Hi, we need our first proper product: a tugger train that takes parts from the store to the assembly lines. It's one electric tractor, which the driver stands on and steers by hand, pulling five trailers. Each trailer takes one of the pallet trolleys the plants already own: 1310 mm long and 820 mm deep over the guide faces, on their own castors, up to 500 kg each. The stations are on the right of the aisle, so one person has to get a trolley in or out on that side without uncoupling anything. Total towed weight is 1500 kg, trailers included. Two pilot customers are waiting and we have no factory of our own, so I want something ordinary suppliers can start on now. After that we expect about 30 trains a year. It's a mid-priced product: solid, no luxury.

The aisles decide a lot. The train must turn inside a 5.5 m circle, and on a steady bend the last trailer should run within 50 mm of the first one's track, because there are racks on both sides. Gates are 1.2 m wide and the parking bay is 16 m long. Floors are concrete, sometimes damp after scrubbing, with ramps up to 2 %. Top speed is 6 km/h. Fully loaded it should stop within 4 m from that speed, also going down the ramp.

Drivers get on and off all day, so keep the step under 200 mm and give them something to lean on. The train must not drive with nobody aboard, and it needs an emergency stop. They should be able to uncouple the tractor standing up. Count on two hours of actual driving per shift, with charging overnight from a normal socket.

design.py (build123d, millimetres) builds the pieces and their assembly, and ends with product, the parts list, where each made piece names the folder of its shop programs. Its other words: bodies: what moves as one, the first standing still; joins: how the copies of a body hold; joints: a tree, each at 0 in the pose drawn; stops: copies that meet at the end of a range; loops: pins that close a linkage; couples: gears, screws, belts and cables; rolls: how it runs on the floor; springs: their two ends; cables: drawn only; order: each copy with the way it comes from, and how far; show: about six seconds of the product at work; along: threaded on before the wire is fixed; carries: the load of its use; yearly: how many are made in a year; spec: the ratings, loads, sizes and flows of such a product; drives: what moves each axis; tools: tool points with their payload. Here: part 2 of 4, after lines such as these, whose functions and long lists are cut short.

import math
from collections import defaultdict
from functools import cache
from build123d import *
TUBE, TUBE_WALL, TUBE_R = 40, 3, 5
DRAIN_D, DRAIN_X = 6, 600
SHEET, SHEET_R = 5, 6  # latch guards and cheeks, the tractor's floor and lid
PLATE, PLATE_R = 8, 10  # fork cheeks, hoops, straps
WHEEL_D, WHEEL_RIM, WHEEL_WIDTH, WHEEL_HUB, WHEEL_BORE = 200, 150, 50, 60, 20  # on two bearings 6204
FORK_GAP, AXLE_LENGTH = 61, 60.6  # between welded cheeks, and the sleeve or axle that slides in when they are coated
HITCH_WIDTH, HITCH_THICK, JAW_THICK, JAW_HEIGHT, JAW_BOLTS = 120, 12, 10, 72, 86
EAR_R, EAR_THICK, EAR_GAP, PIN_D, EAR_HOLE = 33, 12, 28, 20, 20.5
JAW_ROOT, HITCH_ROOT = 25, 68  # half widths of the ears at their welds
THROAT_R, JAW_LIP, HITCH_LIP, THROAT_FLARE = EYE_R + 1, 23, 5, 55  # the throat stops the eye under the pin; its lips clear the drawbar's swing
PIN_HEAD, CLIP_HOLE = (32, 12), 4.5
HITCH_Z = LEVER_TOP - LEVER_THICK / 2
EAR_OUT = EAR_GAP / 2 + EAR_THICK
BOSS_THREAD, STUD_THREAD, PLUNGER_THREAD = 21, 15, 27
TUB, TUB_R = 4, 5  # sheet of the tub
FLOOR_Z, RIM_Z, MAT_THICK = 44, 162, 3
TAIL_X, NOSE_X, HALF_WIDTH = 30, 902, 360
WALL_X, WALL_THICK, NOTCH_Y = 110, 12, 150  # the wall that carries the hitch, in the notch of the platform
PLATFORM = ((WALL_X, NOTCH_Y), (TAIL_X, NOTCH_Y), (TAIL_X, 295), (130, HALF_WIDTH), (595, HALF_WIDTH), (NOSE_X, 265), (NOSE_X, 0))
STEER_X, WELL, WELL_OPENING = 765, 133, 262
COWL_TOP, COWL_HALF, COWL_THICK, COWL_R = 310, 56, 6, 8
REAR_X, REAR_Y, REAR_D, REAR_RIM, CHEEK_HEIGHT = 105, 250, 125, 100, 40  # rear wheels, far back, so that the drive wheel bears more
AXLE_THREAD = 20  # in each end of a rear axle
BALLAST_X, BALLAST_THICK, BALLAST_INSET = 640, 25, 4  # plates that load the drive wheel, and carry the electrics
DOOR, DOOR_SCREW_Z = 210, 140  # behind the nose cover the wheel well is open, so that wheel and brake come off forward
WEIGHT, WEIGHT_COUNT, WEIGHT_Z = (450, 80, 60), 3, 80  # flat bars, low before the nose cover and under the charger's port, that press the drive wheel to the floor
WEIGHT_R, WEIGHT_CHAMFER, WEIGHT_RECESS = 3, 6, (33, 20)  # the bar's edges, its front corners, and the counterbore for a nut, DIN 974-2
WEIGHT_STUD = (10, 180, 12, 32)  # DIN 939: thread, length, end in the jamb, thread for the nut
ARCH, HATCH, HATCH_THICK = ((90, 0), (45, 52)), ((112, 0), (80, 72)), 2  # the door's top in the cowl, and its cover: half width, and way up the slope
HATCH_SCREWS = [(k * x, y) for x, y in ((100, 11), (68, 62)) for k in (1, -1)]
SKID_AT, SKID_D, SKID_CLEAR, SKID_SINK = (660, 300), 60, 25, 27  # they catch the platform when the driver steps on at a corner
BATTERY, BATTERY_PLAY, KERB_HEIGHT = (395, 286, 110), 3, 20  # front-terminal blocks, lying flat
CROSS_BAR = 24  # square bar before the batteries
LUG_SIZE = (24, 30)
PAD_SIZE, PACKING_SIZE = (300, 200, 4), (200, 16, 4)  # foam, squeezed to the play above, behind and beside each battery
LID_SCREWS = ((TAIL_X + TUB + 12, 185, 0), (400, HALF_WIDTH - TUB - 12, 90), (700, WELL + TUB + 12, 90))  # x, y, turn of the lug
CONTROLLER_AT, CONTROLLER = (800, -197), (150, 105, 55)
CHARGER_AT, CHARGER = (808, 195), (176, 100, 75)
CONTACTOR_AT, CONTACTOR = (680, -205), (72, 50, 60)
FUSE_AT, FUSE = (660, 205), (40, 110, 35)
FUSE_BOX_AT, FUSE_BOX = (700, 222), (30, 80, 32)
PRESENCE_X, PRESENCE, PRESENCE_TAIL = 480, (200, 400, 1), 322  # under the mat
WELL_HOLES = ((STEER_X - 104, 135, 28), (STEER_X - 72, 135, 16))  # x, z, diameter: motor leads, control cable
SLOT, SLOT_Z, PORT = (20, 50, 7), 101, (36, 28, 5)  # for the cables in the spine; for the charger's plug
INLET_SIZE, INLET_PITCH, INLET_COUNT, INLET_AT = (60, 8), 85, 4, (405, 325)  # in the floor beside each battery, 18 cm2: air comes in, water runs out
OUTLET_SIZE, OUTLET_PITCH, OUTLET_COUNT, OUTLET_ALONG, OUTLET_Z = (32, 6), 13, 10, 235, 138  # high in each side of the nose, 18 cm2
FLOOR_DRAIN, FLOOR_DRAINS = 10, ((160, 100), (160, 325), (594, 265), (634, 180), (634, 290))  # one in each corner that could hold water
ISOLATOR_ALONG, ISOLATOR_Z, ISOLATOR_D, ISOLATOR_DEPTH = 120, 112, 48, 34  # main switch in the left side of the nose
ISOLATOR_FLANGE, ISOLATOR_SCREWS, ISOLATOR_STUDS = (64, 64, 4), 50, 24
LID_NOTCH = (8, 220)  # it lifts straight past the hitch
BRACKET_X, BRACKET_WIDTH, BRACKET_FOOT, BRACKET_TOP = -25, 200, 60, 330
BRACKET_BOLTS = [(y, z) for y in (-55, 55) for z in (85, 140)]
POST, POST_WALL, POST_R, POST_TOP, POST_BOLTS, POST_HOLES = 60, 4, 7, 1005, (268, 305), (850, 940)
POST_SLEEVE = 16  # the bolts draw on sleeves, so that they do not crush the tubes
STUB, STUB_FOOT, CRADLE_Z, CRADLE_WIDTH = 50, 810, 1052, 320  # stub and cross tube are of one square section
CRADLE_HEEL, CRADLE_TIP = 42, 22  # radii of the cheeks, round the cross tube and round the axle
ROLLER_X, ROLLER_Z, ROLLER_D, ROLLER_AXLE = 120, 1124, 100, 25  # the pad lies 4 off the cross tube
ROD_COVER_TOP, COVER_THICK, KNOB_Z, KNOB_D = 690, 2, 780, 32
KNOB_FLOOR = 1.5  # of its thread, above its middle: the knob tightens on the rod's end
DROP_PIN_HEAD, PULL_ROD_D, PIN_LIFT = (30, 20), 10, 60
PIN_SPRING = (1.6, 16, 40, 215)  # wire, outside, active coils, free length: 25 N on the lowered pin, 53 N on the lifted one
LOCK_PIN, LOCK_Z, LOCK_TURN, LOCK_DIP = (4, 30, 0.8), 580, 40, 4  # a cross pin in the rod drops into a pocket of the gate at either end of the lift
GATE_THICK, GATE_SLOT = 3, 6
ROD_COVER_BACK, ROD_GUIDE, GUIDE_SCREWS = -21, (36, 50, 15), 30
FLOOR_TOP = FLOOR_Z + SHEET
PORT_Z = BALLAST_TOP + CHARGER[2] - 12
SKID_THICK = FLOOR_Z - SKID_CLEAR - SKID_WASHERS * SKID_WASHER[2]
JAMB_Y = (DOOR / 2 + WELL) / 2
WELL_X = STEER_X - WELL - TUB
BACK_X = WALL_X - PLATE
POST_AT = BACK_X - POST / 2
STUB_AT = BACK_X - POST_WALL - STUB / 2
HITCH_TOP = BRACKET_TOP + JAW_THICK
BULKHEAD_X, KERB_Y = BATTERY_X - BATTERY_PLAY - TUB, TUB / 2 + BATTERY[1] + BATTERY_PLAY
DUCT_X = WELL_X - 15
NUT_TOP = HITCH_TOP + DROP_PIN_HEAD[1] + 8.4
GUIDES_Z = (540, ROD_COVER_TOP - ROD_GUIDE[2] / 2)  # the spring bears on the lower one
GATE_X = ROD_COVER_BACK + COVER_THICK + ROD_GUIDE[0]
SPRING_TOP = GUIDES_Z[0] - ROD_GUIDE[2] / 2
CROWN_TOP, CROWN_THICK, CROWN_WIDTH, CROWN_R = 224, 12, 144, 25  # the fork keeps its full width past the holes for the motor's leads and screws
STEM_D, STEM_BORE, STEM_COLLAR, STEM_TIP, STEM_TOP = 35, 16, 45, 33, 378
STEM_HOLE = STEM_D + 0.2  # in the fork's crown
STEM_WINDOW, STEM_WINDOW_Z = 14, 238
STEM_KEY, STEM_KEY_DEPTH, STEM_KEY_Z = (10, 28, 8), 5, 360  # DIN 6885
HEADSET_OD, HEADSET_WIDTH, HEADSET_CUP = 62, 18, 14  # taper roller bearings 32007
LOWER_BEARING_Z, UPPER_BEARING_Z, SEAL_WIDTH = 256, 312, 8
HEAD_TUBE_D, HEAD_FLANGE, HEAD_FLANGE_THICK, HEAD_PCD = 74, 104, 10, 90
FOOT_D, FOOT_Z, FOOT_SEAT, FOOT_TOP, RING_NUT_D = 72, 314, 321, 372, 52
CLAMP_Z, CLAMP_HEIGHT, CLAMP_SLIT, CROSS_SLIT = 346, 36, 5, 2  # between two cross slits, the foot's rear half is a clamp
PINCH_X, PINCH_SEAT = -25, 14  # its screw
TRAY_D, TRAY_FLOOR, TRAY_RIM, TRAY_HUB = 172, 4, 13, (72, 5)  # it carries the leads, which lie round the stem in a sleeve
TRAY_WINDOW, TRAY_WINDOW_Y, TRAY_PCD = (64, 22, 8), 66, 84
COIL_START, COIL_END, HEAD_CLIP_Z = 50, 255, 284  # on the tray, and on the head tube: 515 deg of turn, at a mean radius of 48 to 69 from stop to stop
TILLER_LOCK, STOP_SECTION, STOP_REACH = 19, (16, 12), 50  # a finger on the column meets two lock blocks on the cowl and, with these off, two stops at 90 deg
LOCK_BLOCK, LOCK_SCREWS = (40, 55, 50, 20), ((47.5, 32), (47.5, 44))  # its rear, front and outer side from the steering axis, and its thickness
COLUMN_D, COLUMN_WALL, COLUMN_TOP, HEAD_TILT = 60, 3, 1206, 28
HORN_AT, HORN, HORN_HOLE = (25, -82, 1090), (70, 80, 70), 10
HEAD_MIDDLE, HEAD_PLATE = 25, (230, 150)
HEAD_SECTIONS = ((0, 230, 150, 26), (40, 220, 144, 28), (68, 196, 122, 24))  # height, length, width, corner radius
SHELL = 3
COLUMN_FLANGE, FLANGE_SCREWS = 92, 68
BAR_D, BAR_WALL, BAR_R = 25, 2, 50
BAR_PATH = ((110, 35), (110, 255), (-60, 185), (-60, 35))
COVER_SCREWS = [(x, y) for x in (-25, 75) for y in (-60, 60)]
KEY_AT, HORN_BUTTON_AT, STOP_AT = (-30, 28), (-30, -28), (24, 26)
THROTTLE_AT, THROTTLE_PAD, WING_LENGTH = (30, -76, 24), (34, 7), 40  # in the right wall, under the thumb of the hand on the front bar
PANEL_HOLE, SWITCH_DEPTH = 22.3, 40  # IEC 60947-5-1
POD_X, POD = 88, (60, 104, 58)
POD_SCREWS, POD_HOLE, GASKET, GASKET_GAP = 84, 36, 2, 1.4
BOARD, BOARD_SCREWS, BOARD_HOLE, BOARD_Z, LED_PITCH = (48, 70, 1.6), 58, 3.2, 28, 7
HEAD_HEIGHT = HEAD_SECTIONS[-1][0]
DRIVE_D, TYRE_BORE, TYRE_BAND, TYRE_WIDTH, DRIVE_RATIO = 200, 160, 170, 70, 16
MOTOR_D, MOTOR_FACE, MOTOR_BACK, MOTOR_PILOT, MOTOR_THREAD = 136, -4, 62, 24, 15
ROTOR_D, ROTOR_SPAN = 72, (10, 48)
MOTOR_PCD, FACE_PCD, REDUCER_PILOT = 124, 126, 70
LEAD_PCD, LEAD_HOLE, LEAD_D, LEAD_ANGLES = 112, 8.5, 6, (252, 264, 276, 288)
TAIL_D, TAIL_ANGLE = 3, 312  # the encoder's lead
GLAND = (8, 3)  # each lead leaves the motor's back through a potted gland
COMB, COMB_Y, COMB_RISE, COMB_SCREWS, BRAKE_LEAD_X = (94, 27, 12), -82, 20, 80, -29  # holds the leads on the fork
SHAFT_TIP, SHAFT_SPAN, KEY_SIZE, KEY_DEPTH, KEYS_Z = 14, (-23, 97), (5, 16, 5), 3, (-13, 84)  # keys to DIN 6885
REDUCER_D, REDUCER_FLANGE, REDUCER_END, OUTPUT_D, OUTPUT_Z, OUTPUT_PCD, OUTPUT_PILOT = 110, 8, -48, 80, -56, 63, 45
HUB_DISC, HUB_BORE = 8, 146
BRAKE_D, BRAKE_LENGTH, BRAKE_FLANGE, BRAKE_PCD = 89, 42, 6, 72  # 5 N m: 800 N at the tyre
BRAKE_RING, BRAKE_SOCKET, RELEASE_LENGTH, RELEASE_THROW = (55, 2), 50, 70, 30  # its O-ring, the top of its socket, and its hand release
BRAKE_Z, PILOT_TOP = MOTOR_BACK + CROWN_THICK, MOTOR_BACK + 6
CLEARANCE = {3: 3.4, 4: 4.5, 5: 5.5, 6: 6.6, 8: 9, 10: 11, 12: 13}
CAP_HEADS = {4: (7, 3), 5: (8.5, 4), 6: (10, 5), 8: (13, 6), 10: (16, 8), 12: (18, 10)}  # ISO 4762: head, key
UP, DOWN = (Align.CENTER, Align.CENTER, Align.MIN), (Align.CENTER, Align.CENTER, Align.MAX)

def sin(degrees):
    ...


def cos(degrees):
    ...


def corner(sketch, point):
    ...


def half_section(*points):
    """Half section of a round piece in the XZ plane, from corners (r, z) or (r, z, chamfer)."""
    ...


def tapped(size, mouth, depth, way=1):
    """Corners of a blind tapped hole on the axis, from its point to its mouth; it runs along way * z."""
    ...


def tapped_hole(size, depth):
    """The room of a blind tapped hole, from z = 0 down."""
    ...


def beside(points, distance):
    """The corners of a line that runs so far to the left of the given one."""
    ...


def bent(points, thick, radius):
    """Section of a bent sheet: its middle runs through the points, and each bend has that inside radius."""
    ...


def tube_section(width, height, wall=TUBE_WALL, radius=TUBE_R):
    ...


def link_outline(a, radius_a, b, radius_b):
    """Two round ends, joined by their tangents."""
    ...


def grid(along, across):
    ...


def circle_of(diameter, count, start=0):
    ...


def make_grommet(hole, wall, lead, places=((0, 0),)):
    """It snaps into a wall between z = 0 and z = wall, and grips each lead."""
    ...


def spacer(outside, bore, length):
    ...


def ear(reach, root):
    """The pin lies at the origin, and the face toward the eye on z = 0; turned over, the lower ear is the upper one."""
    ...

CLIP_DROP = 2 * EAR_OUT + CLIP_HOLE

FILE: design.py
def make_coupling_pin():
    """Its head lies on z = 0."""
    radius, tip = PIN_D / 2 - 0.04, -CLIP_DROP - 12
    with BuildPart() as pin:
        revolve(half_section((0, tip), (radius, tip, 3), (radius, 0), (PIN_HEAD[0] / 2, 0), (PIN_HEAD[0] / 2, PIN_HEAD[1], 3), (0, PIN_HEAD[1])), Axis.Z)
        with Locations(Plane.YZ * Pos(0, -CLIP_DROP)):
            Cylinder(CLIP_HOLE / 2, PIN_D, mode=Mode.SUBTRACT)
    return pin.part


# ================================================================ tractor body
def platform_outline(inset=0):
    left = beside(PLATFORM, -inset)
    left[0] = (WALL_X + inset, left[0][1])
    with BuildSketch() as outline:
        Polygon(*[(x, -y) for x, y in left[:-1]], *left[-2::-1], align=None)
        for x, y in left[1:-1]:
            fillet([corner(outline, (x, y)), corner(outline, (x, -y))], max(TUB_R, TUB_R + TUB - inset))
    return outline.sketch


UNIT_SCREWS = {"Motor controller": [(CONTROLLER_AT[0] + k * (CONTROLLER[0] / 2 - 8), CONTROLLER_AT[1]) for k in (1, -1)],
                "Charger": [(CHARGER_AT[0] - CHARGER[0] / 2 + 8, CHARGER_AT[1] + k * 35) for k in (1, -1)],
                "Contactor": [(CONTACTOR_AT[0] + k * (CONTACTOR[0] / 2 - 7), CONTACTOR_AT[1]) for k in (1, -1)],
                "Fuse holder": [(FUSE_AT[0], FUSE_AT[1] + k * (FUSE[1] / 2 - 7)) for k in (1, -1)],
                "Fuse box": [(FUSE_BOX_AT[0], FUSE_BOX_AT[1] + k * (FUSE_BOX[1] / 2 - 7)) for k in (1, -1)]}


TAPER = math.degrees(math.atan2(PLATFORM[4][1] - PLATFORM[5][1], PLATFORM[5][0] - PLATFORM[4][0]))


def nose_side(along, z):
    """On the outside of the left skirt, where it tapers: x toward the rear, y up, z outward."""
    return Plane((PLATFORM[4][0] + along * cos(TAPER), HALF_WIDTH - along * sin(TAPER), z), x_dir=(-cos(TAPER), sin(TAPER), 0), z_dir=(sin(TAPER), cos(TAPER), 0))


def both_sides(*points):
    return [(x, k * y) for x, y in points for k in (1, -1)]


def make_floor():
    with BuildPart() as floor:
        with BuildSketch():
            add(platform_outline())
            with Locations((STEER_X, 0)):
                Circle(WELL_OPENING / 2, mode=Mode.SUBTRACT)
                Rectangle(WELL_OPENING, DOOR, align=(Align.MIN, Align.CENTER), mode=Mode.SUBTRACT)
            with Locations(*both_sides((REAR_X, REAR_Y))):
                RectangleRounded(REAR_D + 7, FORK_GAP, 4, mode=Mode.SUBTRACT)
            with Locations(*both_sides(INLET_AT)):
                with GridLocations(INLET_PITCH, 0, INLET_COUNT, 1):
                    SlotOverall(*INLET_SIZE, mode=Mode.SUBTRACT)
            for places, diameter in ((FLOOR_DRAINS, FLOOR_DRAIN), ([SKID_AT], CLEARANCE[10])):
                with Locations(*both_sides(*places)):
                    Circle(diameter / 2, mode=Mode.SUBTRACT)
        extrude(amount=SHEET)
    return floor.part


def make_ballast_plate():
    """The left one; turned over, it is the right one, so each face is tapped for the units of one side."""
    with BuildPart() as plate:
        with BuildSketch():
            add(platform_outline(TUB + BALLAST_INSET))
            with Locations((BALLAST_X, WELL + TUB + BALLAST_INSET)):
                Rectangle(NOSE_X, HALF_WIDTH, align=Align.MIN, mode=Mode.INTERSECT)
            with Locations(SKID_AT):
                Circle(5, mode=Mode.SUBTRACT)  # M10
        extrude(amount=BALLAST_THICK / 2, both=True)
        with Locations(*[Plane((x, abs(y), math.copysign(BALLAST_THICK / 2, y)), z_dir=(0, 0, y)) for pair in UNIT_SCREWS.values() for x, y in pair]):
            add(tapped_hole(5, 11), mode=Mode.SUBTRACT)
    return plate.part


def make_nose_cover():
    """Shuts the door of the wheel well; its back lies on x = 0."""
    with BuildPart() as cover:
        with BuildSketch(Plane.YZ):
            with Locations((0, FLOOR_Z)):
                RectangleRounded(2 * WELL, RIM_Z - FLOOR_Z, 4, align=(Align.CENTER, Align.MIN))
            for z, size in ((DOOR_SCREW_Z, 6), (WEIGHT_Z, WEIGHT_STUD[0])):
                with Locations((JAMB_Y, z), (-JAMB_Y, z)):
                    Circle(CLEARANCE[size] / 2, mode=Mode.SUBTRACT)
        extrude(amount=TUB)
    return cover.part


def make_nose_weight():
    """It slides onto the studs in the door's jambs; its front lies on z = 0."""
    length, height, thick = WEIGHT
    with BuildPart() as weight:
        with BuildSketch(Plane.YZ):
            RectangleRounded(height, thick, WEIGHT_R, align=(Align.CENTER, Align.MAX))
        extrude(amount=length / 2, both=True)
        for k in (1, -1):
            split(bisect_by=Plane((k * length / 2, 0, -WEIGHT_CHAMFER), z_dir=(-k, 0, -1)))
        with GridLocations(2 * JAMB_Y, 0, 2, 1):
            CounterBoreHole(CLEARANCE[WEIGHT_STUD[0]] / 2, WEIGHT_RECESS[0] / 2, WEIGHT_RECESS[1])
    return weight.part


def make_door_jamb():
    """Its face lies on x = 0; the cowl's front stands on it."""
    with BuildPart() as jamb:
        with BuildSketch(Plane.YZ):
            with Locations((0, FLOOR_TOP)):
                Rectangle(WELL - DOOR / 2, RIM_Z - FLOOR_TOP, align=(Align.CENTER, Align.MIN))
            with Locations((0, WEIGHT_Z)):
                Circle(WEIGHT_STUD[0] / 2, mode=Mode.SUBTRACT)  # M10
        extrude(amount=-BALLAST_THICK)
        with Locations(Plane((0, 0, DOOR_SCREW_Z), z_dir=(1, 0, 0))):
            add(tapped_hole(6, 12), mode=Mode.SUBTRACT)
    return jamb.part


def make_skid():
    """Its sole lies on z = 0, and the head of its screw 2.3 deep in it."""
    with BuildPart() as skid:
        revolve(half_section((0, -SKID_THICK), (SKID_D / 2, -SKID_THICK, 0.5), (SKID_D / 2, 0, 6), (0, 0)), Axis.Z)
        CounterSinkHole(CLEARANCE[10] / 2, SKID_SINK / 2, counter_sink_angle=90)
    return skid.part


def plain_skirt():
    """The left half of the tub's wall, up to the door's jamb, with its air outlets."""
    with BuildPart() as skirt:
        extrude(Plane.XY.offset(FLOOR_TOP) * bent(beside([*PLATFORM[:-1], (NOSE_X, WELL)], -TUB / 2), TUB, TUB_R), RIM_Z - FLOOR_TOP, dir=(0, 0, 1))
        with BuildSketch(nose_side(OUTLET_ALONG, OUTLET_Z)):
            with GridLocations(OUTLET_PITCH, 0, OUTLET_COUNT, 1):
                SlotOverall(*OUTLET_SIZE, rotation=90)
        extrude(amount=-TUB, mode=Mode.SUBTRACT)
    return skirt.part


def make_skirt():
    """The left one, with the charger's port and the main switch."""
    with BuildPart() as skirt:
        add(plain_skirt())
        with BuildSketch(Plane.YZ.offset(NOSE_X)):
            with Locations((CHARGER_AT[1], PORT_Z)):
                RectangleRounded(*PORT)
        extrude(amount=-TUB, mode=Mode.SUBTRACT)
        with BuildSketch(nose_side(ISOLATOR_ALONG, ISOLATOR_Z)):
            Circle(ISOLATOR_D / 2 + 0.5)
            with GridLocations(ISOLATOR_SCREWS, ISOLATOR_SCREWS, 2, 2):
                Circle(2)  # M4
        extrude(amount=-TUB, mode=Mode.SUBTRACT)
    return skirt.part


def make_right_skirt():
    return mirror(plain_skirt(), Plane.XZ)


def trapezium(foot, top, radius=0):
    """From the half width and the height of its foot and its top."""
    with BuildSketch() as outline:
        Polygon(foot, top, (-top[0], top[1]), (-foot[0], foot[1]), align=None)
        if radius:
            fillet(outline.vertices().group_by(Axis.Y)[-1], radius)
    return outline.sketch


def make_hatch_cover():
    """The brake's hand release lies behind it when the lock blocks are off and the handlebar is turned to its right stop."""
    with BuildPart() as cover:
        with BuildSketch() as outline:
            add(trapezium(*HATCH, 8))
            fillet(outline.vertices().group_by(Axis.Y)[0], 2)
            with Locations(*HATCH_SCREWS):
                Circle(CLEARANCE[4] / 2, mode=Mode.SUBTRACT)
        extrude(amount=HATCH_THICK)
    return cover.part


def make_hitch_wall():
    with BuildPart() as wall:
        with BuildSketch(Plane.YZ):
            with Locations((0, FLOOR_TOP)):
                Rectangle(2 * NOTCH_Y + 24, RIM_Z - FLOOR_TOP, align=(Align.CENTER, Align.MIN))
            with Locations(*BRACKET_BOLTS):
                Circle(6, mode=Mode.SUBTRACT)  # M12
        extrude(amount=WALL_THICK)
    return wall.part


def make_spine():
    with BuildPart() as spine:
        with BuildSketch(Plane.XZ):
            with Locations((WALL_X + WALL_THICK, 0)):
                Rectangle(WELL_X - WALL_X - WALL_THICK, RIM_Z - FLOOR_TOP, align=Align.MIN)
            with Locations((DUCT_X, SLOT_Z - FLOOR_TOP)):
                RectangleRounded(*SLOT, mode=Mode.SUBTRACT)
        extrude(amount=TUB / 2, both=True)
    return spine.part


def make_wheel_well():
    """Its back and its right wall."""
    side, back = WELL + TUB / 2, WELL_X + TUB / 2
    with BuildPart() as well:
        extrude(bent([(back, WELL + TUB), (back, -side), (NOSE_X - TUB, -side)], TUB, TUB_R), RIM_Z - FLOOR_TOP, dir=(0, 0, 1))
        with BuildSketch(Plane.XZ.offset(WELL)):
            for x, z, diameter in WELL_HOLES:
                with Locations((x, z - FLOOR_TOP)):
                    Circle(diameter / 2)
        extrude(amount=TUB, mode=Mode.SUBTRACT)
    return well.part


def make_well_side():
    with BuildPart() as side:
        Box(NOSE_X - WELL_X - 2 * TUB, TUB, RIM_Z - FLOOR_TOP, align=Align.MIN)
    return side.part


def make_bulkhead():
    """Between the spine and the skirt, behind a battery; it takes the load of a rear wheel."""
    with BuildPart() as bulkhead:
        Box(TUB, HALF_WIDTH - 1.5 * TUB, RIM_Z - FLOOR_TOP, align=(Align.MIN, Align.CENTER, Align.MIN))
    return bulkhead.part


def make_battery_kerb():
    with BuildPart() as kerb:
        Box(WELL_X - CROSS_BAR - BULKHEAD_X - TUB, TUB, KERB_HEIGHT, align=(Align.MIN, Align.CENTER, Align.MIN))
    return kerb.part


CROSS_BAR_END = HALF_WIDTH - (TUB + (WELL_X - CROSS_BAR / 2 - PLATFORM[4][0]) * sin(TAPER)) / cos(TAPER)


def make_cross_bar():
    """Ties the back of the wheel well to a skirt. The left one; turned over, it is the right one."""
    with BuildPart() as bar:
        with Locations((0, TUB / 2, 0)):
            Box(CROSS_BAR, HALF_WIDTH, CROSS_BAR, align=(Align.CENTER, Align.MIN, Align.CENTER))
        split(bisect_by=Plane((0, CROSS_BAR_END, 0), z_dir=(-sin(TAPER), -cos(TAPER), 0)))
    return bar.part


def make_wheel_cheek():
    """A beam from the skirt to the bulkhead; the axle lies at the origin."""
    with BuildPart() as cheek:
        with BuildSketch(Plane.XZ):
            with Locations((TAIL_X + TUB - REAR_X, FLOOR_TOP - REAR_D / 2)):
                Rectangle(BULKHEAD_X - TAIL_X - TUB, CHEEK_HEIGHT, align=Align.MIN)
            Circle(CLEARANCE[12] / 2, mode=Mode.SUBTRACT)
        extrude(amount=PLATE / 2, both=True)
    return cheek.part


def make_rear_axle():
    """It carries the wheel's bearings, and is bolted to a cheek at each end."""
    end = [*tapped(12, AXLE_LENGTH / 2, AXLE_THREAD, -1), (WHEEL_BORE / 2 - 0.02, AXLE_LENGTH / 2, 0.5)]
    with BuildPart() as axle:
        revolve(half_section(*end, *[(p[0], -p[1], *p[2:]) for p in end[::-1]]), Axis.Z)
    return axle.part


def make_lid_lug():
    with BuildPart() as lug:
        Box(*LUG_SIZE, PLATE, align=DOWN)
        Hole(3)  # M6
    return lug.part


COWL_BASE, COWL_RISE = WELL + 1, COWL_TOP - COWL_THICK - RIM_Z
COWL_SLANT = math.hypot(COWL_BASE - COWL_HALF, COWL_RISE)


def cowl_face(turn):
    """Inner face of the cowl: x along its foot, y up the slope, z outward; turn 0 is the front."""
    return Rot(0, 0, turn) * Plane((COWL_BASE, 0, 0), x_dir=(0, 1, 0), z_dir=(COWL_RISE, 0, COWL_BASE - COWL_HALF)).location


def make_cowl():
    """Top and both sides in one; it carries the steering head."""
    inside = [(-COWL_BASE, 0), (-COWL_HALF, COWL_RISE), (COWL_HALF, COWL_RISE), (COWL_BASE, 0)]
    with BuildPart() as cowl:
        extrude(Plane.YZ * bent(beside(inside, COWL_THICK / 2), COWL_THICK, COWL_R), COWL_HALF, both=True)
        with BuildSketch(Plane(cowl_face(90)), Plane(cowl_face(-90))):
            Polygon((-COWL_BASE, 0), (COWL_BASE, 0), (COWL_HALF, COWL_SLANT - 6), (-COWL_HALF, COWL_SLANT - 6), align=None)
        extrude(amount=COWL_THICK)
        with BuildSketch(Plane.XY.offset(COWL_RISE)):
            Circle(HEAD_TUBE_D / 2 + 0.15)
            with Locations(*both_sides(*LOCK_SCREWS)):
                Circle(3)  # M6
            with Locations(*circle_of(HEAD_PCD, 4, 45)):
                Circle(CLEARANCE[8] / 2)
        extrude(amount=COWL_THICK, mode=Mode.SUBTRACT)
    return cowl.part


def make_cowl_end():
    with BuildPart() as end:
        extrude(trapezium((COWL_BASE, 0), (COWL_HALF, COWL_SLANT)), TUB, dir=(0, 0, 1))
    return end.part


def make_cowl_front():
    with BuildPart() as front:
        add(make_cowl_end())
        with BuildSketch():
            add(trapezium(*ARCH, 25))
            with Locations(*HATCH_SCREWS):
                Circle(2)  # M4
        extrude(amount=TUB, mode=Mode.SUBTRACT)
    return front.part


def make_steering_stop():
    """Stands on the cowl; its face lies on x = 0."""
    with BuildPart() as block:
        Box(*STOP_SECTION, FOOT_SEAT + STOP_SECTION[1] - COWL_TOP, align=(Align.MAX, Align.CENTER, Align.MIN))
    return block.part


def make_lock_block():
    """The left one; turned over, it is the right one. The steering axis runs through the origin, and the slanting side meets the finger."""
    rear, front, side, thick = LOCK_BLOCK
    with BuildPart() as block:
        with BuildSketch():
            Polygon(*[(x, (x * sin(TILLER_LOCK) + STOP_SECTION[0] / 2) / cos(TILLER_LOCK)) for x in (rear, front)], (front, side), (rear, side), align=None)
            with Locations(*LOCK_SCREWS):
                Circle(CLEARANCE[6] / 2, mode=Mode.SUBTRACT)
        extrude(amount=thick / 2, both=True)
    return block.part


def lid_outline(inset, screw_hole, cowl):
    """cowl: from the steering axis to the edges of the cut-out, at the rear and at the sides."""
    with BuildSketch() as outline:
        add(platform_outline(inset))
        with Locations((STEER_X - cowl[0], 0)):
            RectangleRounded(NOSE_X, 2 * cowl[1], 3, align=(Align.MIN, Align.CENTER), mode=Mode.SUBTRACT)
        with Locations((WALL_X, 0)):
            RectangleRounded(2 * LID_NOTCH[0], LID_NOTCH[1], 3, mode=Mode.SUBTRACT)
        with Locations(*both_sides(*[screw[:2] for screw in LID_SCREWS])):
            Circle(screw_hole / 2, mode=Mode.SUBTRACT)
    return outline.sketch


PRESENCE_LEAD = (PRESENCE_X, -PRESENCE_TAIL)


def make_lid():
    with BuildPart() as lid:
        with BuildSketch():
            add(lid_outline(0.5, CLEARANCE[6], (WELL + TUB + 2.5, WELL + TUB + 3.5)))
            with Locations(PRESENCE_LEAD):
                Circle(LEAD_HOLE / 2, mode=Mode.SUBTRACT)  # for the lead of the presence switch
        extrude(amount=SHEET)
    return lid.part


def make_foot_mat():
    """It reaches over the lid's cut-out and presses on the cowl, so that what runs down the cowl stays on top."""
    foot = COWL_BASE - (COWL_BASE - COWL_HALF) * SHEET / COWL_RISE
    lip = [round(foot + thick * COWL_SLANT / COWL_RISE - 0.5, 1) for thick in (TUB, COWL_THICK)]
    with BuildPart() as mat:
        extrude(lid_outline(1.5, 14, lip), MAT_THICK, dir=(0, 0, 1))
    return mat.part


def make_battery_pad():
    with BuildPart() as pad:
        with BuildSketch():
            RectangleRounded(*PAD_SIZE[:2], 10)
        extrude(amount=-PAD_SIZE[2])
    return pad.part


def make_battery_packing():
    with BuildPart() as packing:
        Box(*PACKING_SIZE, align=UP)
    return packing.part


# ================================================================ hitch and lean post
def make_hitch_bracket():
    side, back = (BRACKET_WIDTH - PLATE) / 2, WALL_X - PLATE / 2
    with BuildPart() as bracket:
        section = bent([(BRACKET_X, -side), (back, -side), (back, side), (BRACKET_X, side)], PLATE, PLATE_R)
        extrude(Plane.XY.offset(BRACKET_FOOT) * section, BRACKET_TOP - BRACKET_FOOT, dir=(0, 0, 1))
        with BuildSketch(Plane.XZ):
            Polygon((BRACKET_X, BRACKET_FOOT), (TAIL_X, BRACKET_FOOT), (BRACKET_X, RIM_Z), align=None)
        extrude(amount=BRACKET_WIDTH, both=True, mode=Mode.SUBTRACT)
        with BuildSketch(Plane.YZ.offset(BACK_X)):
            with Locations(*BRACKET_BOLTS):
                Circle(CLEARANCE[12] / 2)
            with Locations(*[(0, z) for z in POST_BOLTS]):
                Circle(CLEARANCE[10] / 2)
        extrude(amount=PLATE, mode=Mode.SUBTRACT)
    return bracket.part


def make_hitch_ear():
    return ear(BACK_X, HITCH_ROOT)


def make_hitch_throat():
    """A funnel that ends in the eye's own round; the pin lies at the origin."""
    start = (THROAT_R * cos(THROAT_FLARE), THROAT_R * sin(THROAT_FLARE))
    mouth = (THROAT_R - HITCH_LIP * cos(THROAT_FLARE)) / sin(THROAT_FLARE)
    side = [start, (HITCH_LIP, mouth), (HITCH_LIP, mouth + 5), (BACK_X, mouth + 5)]
    with BuildPart() as throat:
        with BuildSketch():
            Polygon(*side, *[(x, -y) for x, y in side[::-1]], align=None)
            Circle(THROAT_R, mode=Mode.SUBTRACT)
        extrude(amount=JAW_THICK / 2, both=True)
    return throat.part

def make_hitch_top():
    with BuildPart() as top:
        with BuildSketch():
            with Locations((BRACKET_X - 6, 0)):
                RectangleRounded(WALL_X - BRACKET_X + 12, BRACKET_WIDTH + 12, 14, align=(Align.MIN, Align.CENTER))
            with Locations((POST_AT, 0)):
                RectangleRounded(POST + 0.8, POST + 0.8, TUBE_R, mode=Mode.SUBTRACT)
            Circle(EAR_HOLE / 2 + 0.25, mode=Mode.SUBTRACT)
        extrude(amount=JAW_THICK)
    return top.part


def make_rod_cover():
    side, front, back = POST / 2 - 1, BACK_X - POST - 1, ROD_COVER_BACK + COVER_THICK / 2
    with BuildPart() as cover:
        extrude(bent([(front, side), (back, side), (back, -side), (front, -side)], COVER_THICK, COVER_THICK), ROD_COVER_TOP - HITCH_TOP, dir=(0, 0, 1))
        with BuildSketch(Plane.YZ.offset(ROD_COVER_BACK)):
            with Locations(*[(k * GUIDE_SCREWS / 2, z - HITCH_TOP) for k in (1, -1) for z in GUIDES_Z]):
                Circle(CLEARANCE[4] / 2)
        extrude(amount=COVER_THICK, mode=Mode.SUBTRACT)
    return cover.part


def make_rod_guide():
    """The pull rod runs along the z axis."""
    back = ROD_COVER_BACK + COVER_THICK
    with BuildPart() as guide:
        with Locations((back, 0, 0)):
            Box(*ROD_GUIDE, align=(Align.MIN, Align.CENTER, Align.CENTER))
        Hole(CLEARANCE[PULL_ROD_D] / 2)
        with BuildSketch(Plane.YZ.offset(back)):
            with GridLocations(GUIDE_SCREWS, 0, 2, 1):
                Circle(1.7)
        extrude(amount=ROD_GUIDE[0], mode=Mode.SUBTRACT)
    return guide.part


def make_bayonet_gate():
    """The cross pin runs up the long slot, and turns into a pocket at its foot (coupled) or at its top (held open)."""
    lean, radius = LOCK_TURN / 2, LOCK_PIN[0] / 2
    side = (GATE_X + GATE_THICK) * sin(lean) / cos(lean) + radius / cos(lean)  # the cross pin meets the far edge of each end
    foot, top = LOCK_Z - radius, LOCK_Z + PIN_LIFT + radius
    with BuildPart() as gate:
        with BuildSketch(Plane.YZ.offset(GATE_X)):
            with Locations((0, SPRING_TOP)):
                RectangleRounded(ROD_GUIDE[1], ROD_COVER_TOP - SPRING_TOP, 4, align=(Align.CENTER, Align.MIN))
            for y, width, low, high in ((side - GATE_SLOT, GATE_SLOT, foot - 1, top),
                                        (-side, 2 * side, foot + LOCK_DIP - 1, foot + LOCK_DIP - 1 + GATE_SLOT), (-side, GATE_SLOT, foot - 1, foot + LOCK_DIP),
                                        (-side, 2 * side, top - GATE_SLOT, top), (-side, GATE_SLOT, top - 2 * radius - LOCK_DIP, top)):
                with Locations((y, low)):
                    Rectangle(width, high - low, align=Align.MIN, mode=Mode.SUBTRACT)
            with Locations(*[(k * GUIDE_SCREWS / 2, z) for k in (1, -1) for z in GUIDES_Z]):
                Circle(CLEARANCE[4] / 2, mode=Mode.SUBTRACT)
        extrude(amount=GATE_THICK)
    return gate.part


def make_pin_spring():
    wire, outside = PIN_SPRING[:2]
    return ring(outside - 2 * wire, outside, 0, SPRING_TOP - NUT_TOP)


def make_hitch_pin():
    """A drop pin: its head lies on z = 0, and the driver lifts it by the pull rod."""
    radius, tip = PIN_D / 2 - 0.04, HITCH_Z - EAR_OUT - 14 - HITCH_TOP
    head, top = DROP_PIN_HEAD
    with BuildPart() as pin:
        revolve(half_section((0, tip), (radius, tip, 4), (radius, 0), (head / 2, 0), (head / 2, top, 2), *tapped(PULL_ROD_D, top, top - 2, -1)[::-1]), Axis.Z)
    return pin.part


ROD_FOOT = HITCH_TOP + 5


def make_pull_rod():
    """M10 at both ends."""
    with BuildPart() as rod:
        Cylinder(PULL_ROD_D / 2, KNOB_Z - ROD_FOOT, align=UP)
        chamfer(rod.edges().filter_by(GeomType.CIRCLE), 1)
        with Locations(Plane.YZ * Pos(0, LOCK_Z - ROD_FOOT)):
            Cylinder(LOCK_PIN[0] / 2, PULL_ROD_D, mode=Mode.SUBTRACT)
    return rod.part


def make_ball_knob():
    with BuildPart() as knob:
        Sphere(KNOB_D / 2)
        split(bisect_by=Plane.XY.offset(-13))
        with Locations((0, 0, KNOB_FLOOR)):
            Cylinder(5, 14.5, align=DOWN, mode=Mode.SUBTRACT)
    return knob.part


POST_FOOT = HITCH_Z + EAR_OUT


def upright(size, wall, radius, foot, top, holes):
    with BuildPart() as tube:
        extrude(Plane.XY.offset(foot) * tube_section(size, size, wall, radius), top - foot)
        for diameter, side in ((CLEARANCE[10], 1), (POST_SLEEVE + 0.5, -1)):
            with BuildSketch(Plane.YZ):
                with Locations(*[(0, z) for z in holes]):
                    Circle(diameter / 2)
            extrude(amount=side * size, mode=Mode.SUBTRACT)
    return tube.part


def make_lean_post():
    return upright(POST, POST_WALL, POST_R, POST_FOOT, POST_TOP, POST_BOLTS + POST_HOLES)


def make_post_sleeve():
    return spacer(POST_SLEEVE, CLEARANCE[10], POST - POST_WALL)


def make_cradle_stub():
    return upright(STUB, TUBE_WALL, TUBE_R, STUB_FOOT, CRADLE_Z - STUB / 2, POST_HOLES[:1])


def make_cradle_tube():
    with BuildPart() as tube:
        extrude(Plane.YZ * tube_section(STUB, STUB), CRADLE_WIDTH / 2, both=True)
        with Locations((0, 0, -STUB / 2)):
            Cylinder(DRAIN_D / 2, 2 * TUBE_WALL + 2, mode=Mode.SUBTRACT)  # vents into the stub
    return tube.part


def make_cradle_arm():
    roller = (ROLLER_X - STUB_AT, ROLLER_Z - CRADLE_Z)
    with BuildPart() as arm:
        with BuildSketch(Plane.XZ):
            add(link_outline((0, 0), CRADLE_HEEL, roller, CRADLE_TIP))
            with Locations(roller):
                Circle(CLEARANCE[8] / 2, mode=Mode.SUBTRACT)
        extrude(amount=PLATE / 2, both=True)
    return arm.part


def make_roller_axle():
    end = [*tapped(8, CRADLE_WIDTH / 2, STUD_THREAD, -1), (ROLLER_AXLE / 2, CRADLE_WIDTH / 2, 1)]
    with BuildPart() as axle:
        revolve(half_section(*end, *[(p[0], -p[1], *p[2:]) for p in end[::-1]]), Axis.Z)
    return axle.part


def make_lean_roller():
    with BuildPart() as roller:
        Cylinder(ROLLER_D / 2, CRADLE_WIDTH - 5)
        fillet(roller.edges().filter_by(GeomType.CIRCLE), 10)
        Hole(ROLLER_AXLE / 2)
    return roller.part


# ================================================================ tractor steering
HUB_PLANE = Plane((0, 0, DRIVE_D / 2), x_dir=(1, 0, 0), z_dir=(0, 1, 0))
LEAD_HOLES = [(LEAD_PCD / 2 * cos(a), LEAD_PCD / 2 * sin(a)) for a in LEAD_ANGLES]
TAIL_HOLE = (LEAD_PCD / 2 * cos(TAIL_ANGLE), LEAD_PCD / 2 * sin(TAIL_ANGLE))
GATE_R, GATE_ANGLES = 7.5, (226, 154, 82, 10, 298)  # in the grommet: U, V, W, Hall sensors, brake
GATE_LEADS = [(GATE_R * cos(a), GATE_R * sin(a)) for a in GATE_ANGLES]
TRAY_SCREWS = circle_of(TRAY_PCD, 3, COIL_START)
COMB_HOLES = [(k * COMB_SCREWS / 2, COMB_Y) for k in (1, -1)]


def make_drive_fork():
    """One leg, on the left, with the motor on its inner face and the brake on its outer one."""
    leg, crown = MOTOR_BACK + CROWN_THICK / 2, CROWN_TOP - CROWN_THICK / 2
    with BuildPart() as fork:
        extrude(Plane.YZ * bent([(0, crown), (leg, crown), (leg, DRIVE_D / 2)], CROWN_THICK, CROWN_R), CROWN_WIDTH / 2, both=True)
        with BuildSketch(Plane.XY.offset(CROWN_TOP)):
            Circle(CROWN_WIDTH / 2)
            split(bisect_by=Plane.XZ)
        extrude(amount=-CROWN_THICK)
        with Locations((0, 0, crown)):
            Cylinder(STEM_HOLE / 2, CROWN_THICK, mode=Mode.SUBTRACT)
            with Locations(*TRAY_SCREWS):
                Cylinder(2.5, CROWN_THICK, mode=Mode.SUBTRACT)  # M5
        with BuildSketch(HUB_PLANE.offset(MOTOR_BACK)):
            Circle(CROWN_WIDTH / 2)
        extrude(amount=CROWN_THICK)
        with BuildSketch(HUB_PLANE.offset(MOTOR_BACK)):
            for places, diameter in (([(0, 0)], MOTOR_PILOT), (circle_of(MOTOR_PCD, 6), CLEARANCE[6]), (LEAD_HOLES + [TAIL_HOLE], LEAD_HOLE),
                                     (circle_of(BRAKE_PCD, 3, 90), 4), (COMB_HOLES, 5)):
                with Locations(*places):
                    Circle(diameter / 2)
        extrude(amount=CROWN_THICK, mode=Mode.SUBTRACT)
    return fork.part


def make_lead_comb():
    """Its foot lies on y = 0; the leads snap into its slots."""
    with BuildPart() as comb:
        with BuildSketch():
            Rectangle(*COMB[:2], align=(Align.CENTER, Align.MIN))
            for places, lead in (([BRAKE_LEAD_X] + [x for x, _ in LEAD_HOLES], LEAD_D), ([-BRAKE_LEAD_X], TAIL_D)):
                with Locations(*[(x, COMB_RISE) for x in places]):
                    Circle(lead / 2, mode=Mode.SUBTRACT)
                    Rectangle(0.75 * lead, COMB[1], align=(Align.CENTER, Align.MIN), mode=Mode.SUBTRACT)
        extrude(amount=COMB[2] / 2, both=True)
        with Locations(*[Plane((x, 0, 0), z_dir=(0, 1, 0)) for x, _ in COMB_HOLES]):
            Cylinder(CLEARANCE[5] / 2, COMB[1], align=UP, mode=Mode.SUBTRACT)
    return comb.part


def make_lead_tray():
    """Lies on the fork's crown. Its rim keeps the sleeve off the wheel, and its hub keeps it from under the head tube."""
    bore, outside, hub = STEM_COLLAR / 2 + 0.5, TRAY_D / 2, TRAY_HUB[0] / 2
    rim, top = TRAY_FLOOR + TRAY_RIM, TRAY_FLOOR + TRAY_HUB[1]
    with BuildPart() as tray:
        revolve(half_section((bore, 0, 4), (outside, 0, 1), (outside, rim, 1), (outside - SHELL, rim, 1), (outside - SHELL, TRAY_FLOOR, 2),
                             (hub, TRAY_FLOOR), (hub, top, 2), (bore, top)), Axis.Z)
        with BuildSketch():
            with Locations((0, TRAY_WINDOW_Y)):
                RectangleRounded(*TRAY_WINDOW)  # the leads come up through it, and water runs out
            with Locations(*TRAY_SCREWS):
                Circle(CLEARANCE[5] / 2)
        extrude(amount=rim, mode=Mode.SUBTRACT)
    return tray.part


def make_lead_grommet():
    with BuildPart() as grommet:
        add(make_grommet(WELL_HOLES[0][2], TUB, LEAD_D, GATE_LEADS))
        Hole(TAIL_D / 2)
    return grommet.part


KEY_FLOOR = STEM_TIP / 2 - STEM_KEY_DEPTH


def make_stem():
    """Hollow for the control cable, which leaves by a window at the rear; M35 x 1.5 above the upper bearing."""
    foot, seat, tip = CROWN_TOP - CROWN_THICK, STEM_D / 2 + 0.004, STEM_TIP / 2 - 0.01
    with BuildPart() as stem:
        revolve(half_section((STEM_BORE / 2, foot), (STEM_D / 2, foot, 1), (STEM_D / 2, CROWN_TOP), (STEM_COLLAR / 2, CROWN_TOP), (STEM_COLLAR / 2, LOWER_BEARING_Z, 1),
                             (seat, LOWER_BEARING_Z), (seat, FOOT_SEAT - 1), (tip, FOOT_SEAT), (tip, STEM_TOP, 1), (STEM_BORE / 2, STEM_TOP)), Axis.Z)
        with BuildSketch(Plane.YZ.offset(KEY_FLOOR)):
            with Locations((0, STEM_KEY_Z)):
                SlotOverall(STEM_KEY[1], STEM_KEY[0], rotation=90)
        extrude(amount=STEM_KEY[2], mode=Mode.SUBTRACT)
        with Locations(Plane((0, 0, STEM_WINDOW_Z), z_dir=(-1, 0, 0))):
            Cylinder(STEM_WINDOW / 2, STEM_COLLAR, align=UP, mode=Mode.SUBTRACT)
    return stem.part


FLANGE_TOP = COWL_TOP - COWL_THICK
LOWER_CUP_Z, UPPER_CUP_Z = LOWER_BEARING_Z + HEADSET_WIDTH, UPPER_BEARING_Z - HEADSET_WIDTH


def make_head_tube():
    foot, seat, under = LOWER_BEARING_Z - SEAL_WIDTH - 1, HEADSET_OD / 2 - 0.025, FLANGE_TOP - HEAD_FLANGE_THICK
    with BuildPart() as tube:
        revolve(half_section((seat, foot, 0.7), (HEAD_TUBE_D / 2, foot, 1), (HEAD_TUBE_D / 2, under), (HEAD_FLANGE / 2, under, 1), (HEAD_FLANGE / 2, FLANGE_TOP, 1),
                             (HEAD_TUBE_D / 2, FLANGE_TOP), (HEAD_TUBE_D / 2, UPPER_BEARING_Z, 1), (seat, UPPER_BEARING_Z, 0.7), (seat, UPPER_CUP_Z),
                             (seat - 3.5, UPPER_CUP_Z), (seat - 3.5, LOWER_CUP_Z), (seat, LOWER_CUP_Z)), Axis.Z)
        with BuildSketch(Plane.XY.offset(under)):
            with Locations(*circle_of(HEAD_PCD, 4, 45)):
                Circle(4)  # M8
        extrude(amount=HEAD_FLANGE_THICK, mode=Mode.SUBTRACT)
        with Locations(Plane((0, 0, HEAD_CLIP_Z), z_dir=(cos(COIL_END), sin(COIL_END), 0))):
            Cylinder(2.5, HEAD_TUBE_D, align=UP, mode=Mode.SUBTRACT)  # M5
    return tube.part


def make_column_foot():
    """A cap over the ring nut, with a spigot for the column; a pinch screw draws it tight on the stem."""
    bore, recess, spigot = STEM_TIP / 2, RING_NUT_D / 2 + 2, COLUMN_D / 2 - COLUMN_WALL - 0.2
    with BuildPart() as foot:
        revolve(half_section((recess, FOOT_Z), (FOOT_D / 2, FOOT_Z, 1), (FOOT_D / 2, FOOT_TOP, 1), (spigot, FOOT_TOP), (spigot, FOOT_TOP + 10, 1),
                             (bore, FOOT_TOP + 10), (bore, FOOT_SEAT, 0.7), (recess, FOOT_SEAT)), Axis.Z)
        with Locations((0, 0, FOOT_SEAT)):
            Box(KEY_FLOOR + STEM_KEY[2] + 0.3, STEM_KEY[0], FOOT_TOP, align=(Align.MIN, Align.CENTER, Align.MIN), mode=Mode.SUBTRACT)
        with Locations(*[(0, 0, CLAMP_Z + k * CLAMP_HEIGHT / 2) for k in (1, -1)]):
            Box(FOOT_D, 2 * FOOT_D, CROSS_SLIT, align=(Align.MAX, Align.CENTER, Align.CENTER), mode=Mode.SUBTRACT)
        with BuildSketch(Plane.YZ * Pos(0, CLAMP_Z)):
            SlotCenterToCenter(CLAMP_HEIGHT, CLAMP_SLIT, rotation=90)
        extrude(amount=-FOOT_D, mode=Mode.SUBTRACT)
        with Locations(Plane((PINCH_X, 0, CLAMP_Z), z_dir=(0, -1, 0))):
            Cylinder(5, FOOT_D, mode=Mode.SUBTRACT)  # M10
            Cylinder(CLEARANCE[10] / 2, FOOT_D, align=UP, mode=Mode.SUBTRACT)
            with Locations((0, 0, PINCH_SEAT)):
                Cylinder(CAP_HEADS[10][0] / 2 + 0.5, FOOT_D, align=UP, mode=Mode.SUBTRACT)
    return foot.part


def make_stop_finger():
    with BuildPart() as finger:
        with BuildSketch():
            Rectangle(STOP_REACH, STOP_SECTION[0], align=(Align.MIN, Align.CENTER))
            Circle(FOOT_D / 2, mode=Mode.SUBTRACT)
        extrude(amount=STOP_SECTION[1])
    return finger.part


COLUMN_END = Plane((0, 0, COLUMN_TOP), x_dir=(cos(HEAD_TILT), 0, sin(HEAD_TILT)), z_dir=(-sin(HEAD_TILT), 0, cos(HEAD_TILT)))
HORN_LEAD_Z = HORN_AT[2] + HORN[2] / 2


def make_column():
    with BuildPart() as column:
        with Locations((0, 0, FOOT_TOP)):
            Cylinder(COLUMN_D / 2, COLUMN_TOP, align=UP)
            Cylinder(COLUMN_D / 2 - COLUMN_WALL, COLUMN_TOP, align=UP, mode=Mode.SUBTRACT)
        split(bisect_by=COLUMN_END, keep=Keep.BOTTOM)
        with Locations(Plane((0, 0, HORN_LEAD_Z), z_dir=(0, -1, 0))):
            Cylinder(HORN_HOLE / 2, COLUMN_D, align=UP, mode=Mode.SUBTRACT)  # for the horn's lead
    return column.part


def make_column_flange():
    with BuildPart() as flange:
        with BuildSketch():
            RectangleRounded(COLUMN_FLANGE, COLUMN_FLANGE, 10)
            Circle(20, mode=Mode.SUBTRACT)
            with Locations(*grid(FLANGE_SCREWS, FLANGE_SCREWS)):
                Circle(3, mode=Mode.SUBTRACT)  # M6
        extrude(amount=PLATE)
    return flange.part


def make_horn_bracket():
    with BuildPart() as bracket:
        with BuildSketch():
            add(link_outline((0, -COLUMN_D / 2 + 10), 20, HORN_AT[:2], 20))
            Circle(COLUMN_D / 2 + 0.1, mode=Mode.SUBTRACT)
            with Locations(HORN_AT[:2]):
                Circle(CLEARANCE[8] / 2, mode=Mode.SUBTRACT)
        extrude(amount=-SHEET)
    return bracket.part


def make_head_plate():
    """Its top lies on z = 0."""
    with BuildPart() as plate:
        with BuildSketch():
            with Locations((HEAD_MIDDLE, 0)):
                RectangleRounded(*HEAD_PLATE, HEAD_SECTIONS[0][3])
            for places, diameter in (([(0, 0)], 40), (grid(FLANGE_SCREWS, FLANGE_SCREWS), CLEARANCE[6]), (COVER_SCREWS, CLEARANCE[4])):
                with Locations(*places):
                    Circle(diameter / 2, mode=Mode.SUBTRACT)
        extrude(amount=-PLATE)
    return plate.part


def make_handle_loop():
    with BuildPart() as loop:
        with BuildLine() as path:
            FilletPolyline(*BAR_PATH, radius=BAR_R)
        with BuildSketch(Plane((*BAR_PATH[0], 0), z_dir=(0, 1, 0))):
            Circle(BAR_D / 2)
            Circle(BAR_D / 2 - BAR_WALL, mode=Mode.SUBTRACT)
        sweep(path=path.line)
    return loop.part


def head_body(wall):
    with BuildPart() as body:
        for height, length, width, radius in HEAD_SECTIONS:
            with BuildSketch(Plane.XY.offset(min(height, HEAD_HEIGHT - wall))):
                with Locations((HEAD_MIDDLE, 0)):
                    RectangleRounded(length - 2 * wall, width - 2 * wall, radius - wall)
        loft()
    return body.part


THROTTLE_FACE = Plane(THROTTLE_AT, x_dir=(1, 0, 0), z_dir=(0, -1, 0))


def make_head_cover():
    with BuildPart() as cover:
        add(head_body(0))
        add(head_body(SHELL), mode=Mode.SUBTRACT)
        with Locations(*COVER_SCREWS):
            Cylinder(5.5, HEAD_SECTIONS[1][0], align=UP)
        with BuildSketch(Plane.XY.offset(4)):
            with Locations(*[(x, math.copysign(abs(y) + 5, y)) for x, y in COVER_SCREWS]):
                Rectangle(SHELL, 11)  # ribs from the bosses to the wall
        extrude(amount=HEAD_SECTIONS[1][0] - 4)
        with Locations(*COVER_SCREWS):
            Cylinder(1.7, 18, align=UP, mode=Mode.SUBTRACT)
        with BuildSketch(Plane.XZ):
            with Locations((BAR_PATH[0][0], 0), (BAR_PATH[-1][0], 0)):
                SlotCenterToCenter(BAR_D, BAR_D + 2, rotation=90)
        extrude(amount=HEAD_PLATE[1], both=True, mode=Mode.SUBTRACT)
        with Locations(THROTTLE_FACE):
            Cylinder(THROTTLE_PAD[0] / 2, THROTTLE_PAD[1] + 1, align=DOWN)
            Cylinder(PANEL_HOLE / 2, 2 * THROTTLE_PAD[1], align=DOWN, mode=Mode.SUBTRACT)
            with Locations((0, 0, -THROTTLE_PAD[1])):
                Cylinder(THROTTLE_PAD[0] / 2 - 2, THROTTLE_PAD[1], align=DOWN, mode=Mode.SUBTRACT)  # seat of the nut
        with BuildSketch(Plane.XY.offset(HEAD_HEIGHT)):
            with Locations(KEY_AT, HORN_BUTTON_AT, STOP_AT):
                Circle(PANEL_HOLE / 2)
            with Locations((POD_X, 0)):
                Circle(POD_HOLE / 2)
            with Locations((POD_X, POD_SCREWS / 2), (POD_X, -POD_SCREWS / 2)):
                Circle(CLEARANCE[4] / 2)
        extrude(amount=-SHELL, mode=Mode.SUBTRACT)
    return cover.part


def make_display_pod():
    length, width, height = POD
    with BuildPart() as pod:
        with BuildSketch():
            RectangleRounded(length, width, 12)
        extrude(amount=height - GASKET_GAP)
        with BuildSketch(Plane.XY.offset(SHELL)):
            RectangleRounded(length - 2 * SHELL, width - 2 * SHELL, 12 - SHELL)
        extrude(amount=height, mode=Mode.SUBTRACT)
        with GridLocations(0, POD_SCREWS, 1, 2):
            Cylinder(5.5, height, align=UP)  # screwed from both ends; they limit the squeeze of the gasket
            Cylinder(1.7, height, align=UP, mode=Mode.SUBTRACT)
        with GridLocations(0, BOARD_SCREWS, 1, 2):
            Cylinder(4, BOARD_Z, align=UP)
            with Locations((0, 0, BOARD_Z)):
                Cylinder(1.15, 11, align=DOWN, mode=Mode.SUBTRACT)
        Cylinder(POD_HOLE / 2, SHELL, align=UP, mode=Mode.SUBTRACT)
    return pod.part


LEDS = [(BOARD[0] / 2 - 6, k * LED_PITCH) for k in range(-2, 3)]


def make_fascia():
    """Smoked acrylic without an opening: the gauge shines through it."""
    with BuildPart() as fascia:
        with BuildSketch():
            RectangleRounded(*POD[:2], 12)
            with GridLocations(0, POD_SCREWS, 1, 2):
                Circle(CLEARANCE[4] / 2, mode=Mode.SUBTRACT)
        extrude(amount=SHELL)
    return fascia.part


def make_fascia_gasket():
    """Closed-cell foam under the fascia, on the pod's rim."""
    with BuildPart() as gasket:
        extrude(tube_section(*POD[:2], SHELL + 1, 12), -GASKET)
    return gasket.part


def make_display_board():
    with BuildPart() as board:
        Box(*BOARD, align=UP)
        with GridLocations(0, BOARD_SCREWS, 1, 2):
            Hole(BOARD_HOLE / 2)
    return board.part


# ================================================================ hub drive
def make_wheel_hub():
    """The tyre's seat is knurled, so that it holds when the aluminium is cold."""
    back, seat = OUTPUT_Z - HUB_DISC, TYRE_BORE / 2 + 0.045
    with BuildPart() as hub:
        revolve(half_section((OUTPUT_PILOT / 2, back), (seat + 4, back, 3), (seat + 4, -TYRE_WIDTH / 2), (seat, -TYRE_WIDTH / 2), (seat, TYRE_WIDTH / 2, 1),
                             (HUB_BORE / 2, TYRE_WIDTH / 2, 1), (HUB_BORE / 2, OUTPUT_Z, 3), (OUTPUT_PILOT / 2, OUTPUT_Z, 0.5)), Axis.Z)
        with Locations(*circle_of(OUTPUT_PCD, 6)):
            Hole(CLEARANCE[8] / 2)
    return hub.part


# ================================================================ bought parts of the tractor
def ring(bore, outside, low, high):
    with BuildPart() as part:
        revolve(half_section((bore / 2, low), (outside / 2, low), (outside / 2, high), (bore / 2, high)), Axis.Z)
    return part.part


def make_drive_tyre():
    with BuildPart() as tyre:
        Cylinder(DRIVE_D / 2, TYRE_WIDTH)
        fillet(tyre.edges().filter_by(GeomType.CIRCLE), 8)
        Hole(TYRE_BAND / 2)
    return tyre.part


def make_motor_case():
    """The reducer is centred in its face, and its back in the fork."""
    pilot, bore, room, recess = MOTOR_PILOT / 2 - 0.02, SHAFT_TIP / 2 + 0.04, ROTOR_D / 2 + 0.5, MOTOR_FACE + 2
    low, high = ROTOR_SPAN[0] - 0.05, ROTOR_SPAN[1] + 0.05
    with BuildPart() as case:
        revolve(half_section((bore, recess), (REDUCER_PILOT / 2, recess), (REDUCER_PILOT / 2, MOTOR_FACE, 0.4), (MOTOR_D / 2, MOTOR_FACE, 0.7), (MOTOR_D / 2, MOTOR_BACK, 1),
                             (pilot, MOTOR_BACK), (pilot, PILOT_TOP, 0.7), (bore, PILOT_TOP), (bore, high), (room, high), (room, low), (bore, low)), Axis.Z)
        with Locations((0, 0, MOTOR_BACK)):
            with Locations(*LEAD_HOLES, TAIL_HOLE):
                Cylinder(GLAND[0] / 2, GLAND[1], align=UP)
            with Locations(*circle_of(MOTOR_PCD, 6)):
                Cylinder(3, MOTOR_THREAD, align=DOWN, mode=Mode.SUBTRACT)  # M6
        with Locations(*[(x, y, MOTOR_FACE) for x, y in circle_of(FACE_PCD, 6)]):
            Cylinder(2.5, MOTOR_THREAD, align=UP, mode=Mode.SUBTRACT)  # M5
    return case.part


def make_motor_rotor():
    """One end of its shaft drives the reducer, and the other carries the brake."""
    tip, drum, (low, high) = SHAFT_TIP / 2 - 0.01, ROTOR_D / 2, ROTOR_SPAN
    with BuildPart() as rotor:
        revolve(half_section((0, SHAFT_SPAN[0]), (tip, SHAFT_SPAN[0], 0.7), (tip, low), (drum, low), (drum, high), (tip, high), (tip, SHAFT_SPAN[1], 0.7), (0, SHAFT_SPAN[1])), Axis.Z)
        with BuildSketch(Plane.XZ.offset(KEY_DEPTH - SHAFT_TIP / 2)):
            with Locations(*[(0, z) for z in KEYS_Z]):
                SlotOverall(KEY_SIZE[1], KEY_SIZE[0], rotation=90)
        extrude(amount=-4, mode=Mode.SUBTRACT)
    return rotor.part


def keyed_hub(profile, low, high):
    with BuildPart() as hub:
        revolve(half_section((SHAFT_TIP / 2, low), *profile, (SHAFT_TIP / 2, high)), Axis.Z)
        with Locations((0, 0, low)):
            Box(KEY_SIZE[0], SHAFT_TIP / 2 + 2.3, high - low, align=(Align.CENTER, Align.MIN, Align.MIN), mode=Mode.SUBTRACT)
    return hub.part


def make_key(width, length, height):
    with BuildPart() as key:
        with BuildSketch():
            SlotOverall(length, width)
        extrude(amount=height)
    return key.part


GEAR_SPLIT = -25


def make_reducer_case():
    under = MOTOR_FACE - REDUCER_FLANGE
    with BuildPart() as case:
        revolve(half_section((12.05, MOTOR_FACE + 1.8), (REDUCER_PILOT / 2 - 0.02, MOTOR_FACE + 1.8, 0.4), (REDUCER_PILOT / 2 - 0.02, MOTOR_FACE), (MOTOR_D / 2, MOTOR_FACE), (MOTOR_D / 2, under, 1),
                             (REDUCER_D / 2, under), (REDUCER_D / 2, REDUCER_END, 3), (OUTPUT_D / 2 + 0.05, REDUCER_END), (OUTPUT_D / 2 + 0.05, GEAR_SPLIT), (12.05, GEAR_SPLIT)), Axis.Z)
        with Locations(*circle_of(FACE_PCD, 6)):
            Hole(CLEARANCE[5] / 2)
    return case.part


def make_reducer_input():
    return keyed_hub([(12, GEAR_SPLIT + 0.5), (12, MOTOR_FACE)], GEAR_SPLIT + 0.5, MOTOR_FACE)


def make_reducer_output():
    pilot = OUTPUT_PILOT / 2 - 0.02
    with BuildPart() as output:
        revolve(half_section((0, OUTPUT_Z - 5), (pilot, OUTPUT_Z - 5, 0.7), (pilot, OUTPUT_Z), (OUTPUT_D / 2, OUTPUT_Z, 0.7), (OUTPUT_D / 2, GEAR_SPLIT - 0.1), (0, GEAR_SPLIT - 0.1)), Axis.Z)
        with Locations(*[(x, y, OUTPUT_Z) for x, y in circle_of(OUTPUT_PCD, 6)]):
            Cylinder(4, 15, align=UP, mode=Mode.SUBTRACT)
    return output.part


def make_brake_body():
    """Friction flange, armature and coil in a closed housing, with a socket for its lead; the mounting face lies on z = 0."""
    groove, back = sum(BRAKE_RING) / 2, BRAKE_LENGTH
    with BuildPart() as body:
        revolve(half_section((15.1, 0), (groove - 1.35, 0), (groove - 1.35, 1.5), (groove + 1.35, 1.5), (groove + 1.35, 0), (BRAKE_D / 2, 0, 0.5), (BRAKE_D / 2, back, 1),
                             (5.05, back), (5.05, back - 3), (8.05, back - 3), (8.05, back - 7), (0, back - 7),
                             (0, 28), (15.5, 28), (15.5, BRAKE_FLANGE + 7.4), (31, BRAKE_FLANGE + 7.4), (31, BRAKE_FLANGE), (15.1, BRAKE_FLANGE)), Axis.Z)
        with BuildSketch(Plane.XZ.offset(BRAKE_SOCKET)):
            with Locations((BRAKE_LEAD_X, COMB_RISE + 2)):
                Circle(7)
        extrude(amount=-BRAKE_SOCKET / 2)
        with Locations(*circle_of(BRAKE_PCD, 3, 90)):
            Hole(CLEARANCE[4] / 2)
    return body.part


def make_brake_lever():
    """Turned over its ramp, it draws the armature off and stays there; it lies on the back of the brake, z = 0."""
    with BuildPart() as lever:
        revolve(half_section((0, -6.95), (8, -6.95), (8, -3.05), (5, -3.05), (5, 0.5), (0, 0.5)), Axis.Z)
        extrude(Plane.XY.offset(0.5) * link_outline((0, 0), 12, (0, -RELEASE_LENGTH), 7), 3, dir=(0, 0, 1))
    return lever.part


def make_brake_rotor():
    """Its hub runs in the seal of the flange."""
    low, high, disc = 1.5, 21.5, BRAKE_FLANGE + 0.2
    return keyed_hub([(15, low), (15, disc), (30, disc), (30, disc + 7), (15, disc + 7), (15, high)], low, high)


def make_p_clip(lead, band, reach, width, screw):
    """Its foot lies on z = 0; the lead runs along y, and the screw stands at +x."""
    loop = lead / 2 + band
    with BuildPart() as clip:
        with BuildSketch(Plane.XZ):
            Rectangle(reach + 5, 2 * band, align=Align.MIN)
            with Locations((0, loop)):
                Circle(loop)
                Circle(lead / 2, mode=Mode.SUBTRACT)
        extrude(amount=width / 2, both=True)
        with Locations((reach, 0, 0)):
            Hole(0.55 * screw)
    return clip.part


def make_headset_cup():
    """Its back lies on z = 0."""
    with BuildPart() as cup:
        revolve(half_section((25.1, 0), (HEADSET_OD / 2, 0, 0.7), (HEADSET_OD / 2, HEADSET_CUP), (29.3, HEADSET_CUP)), Axis.Z)
    return cup.part


def make_headset_cone():
    """Inner ring with its rollers and cage."""
    with BuildPart() as cone:
        revolve(half_section((STEM_D / 2, 0), (21, 0), (21, 2), (25.65, 2), (29.25, HEADSET_CUP), (24, HEADSET_CUP + 1.5), (24, HEADSET_WIDTH), (STEM_D / 2, HEADSET_WIDTH, 0.7)), Axis.Z)
    return cone.part


def make_stem_seal():
    lip, case = STEM_COLLAR / 2, HEADSET_OD / 2
    with BuildPart() as seal:
        revolve(half_section((lip, 0), (case, 0), (case, SEAL_WIDTH - 0.5), (case - 1.5, SEAL_WIDTH - 0.5), (case - 1.5, 1.5), (lip + 2, 1.5), (lip + 2, 5), (lip, 5)), Axis.Z)
    return seal.part


def make_set_screw(size, length):
    with BuildPart() as screw:
        revolve(half_section((0, -length), (size / 2, -length, 0.15 * size), (size / 2, 0, 0.5), (0, 0)), Axis.Z)
        with BuildSketch():
            RegularPolygon(size / 4, 6, major_radius=False)
        extrude(amount=-size / 2, mode=Mode.SUBTRACT)
    return screw.part
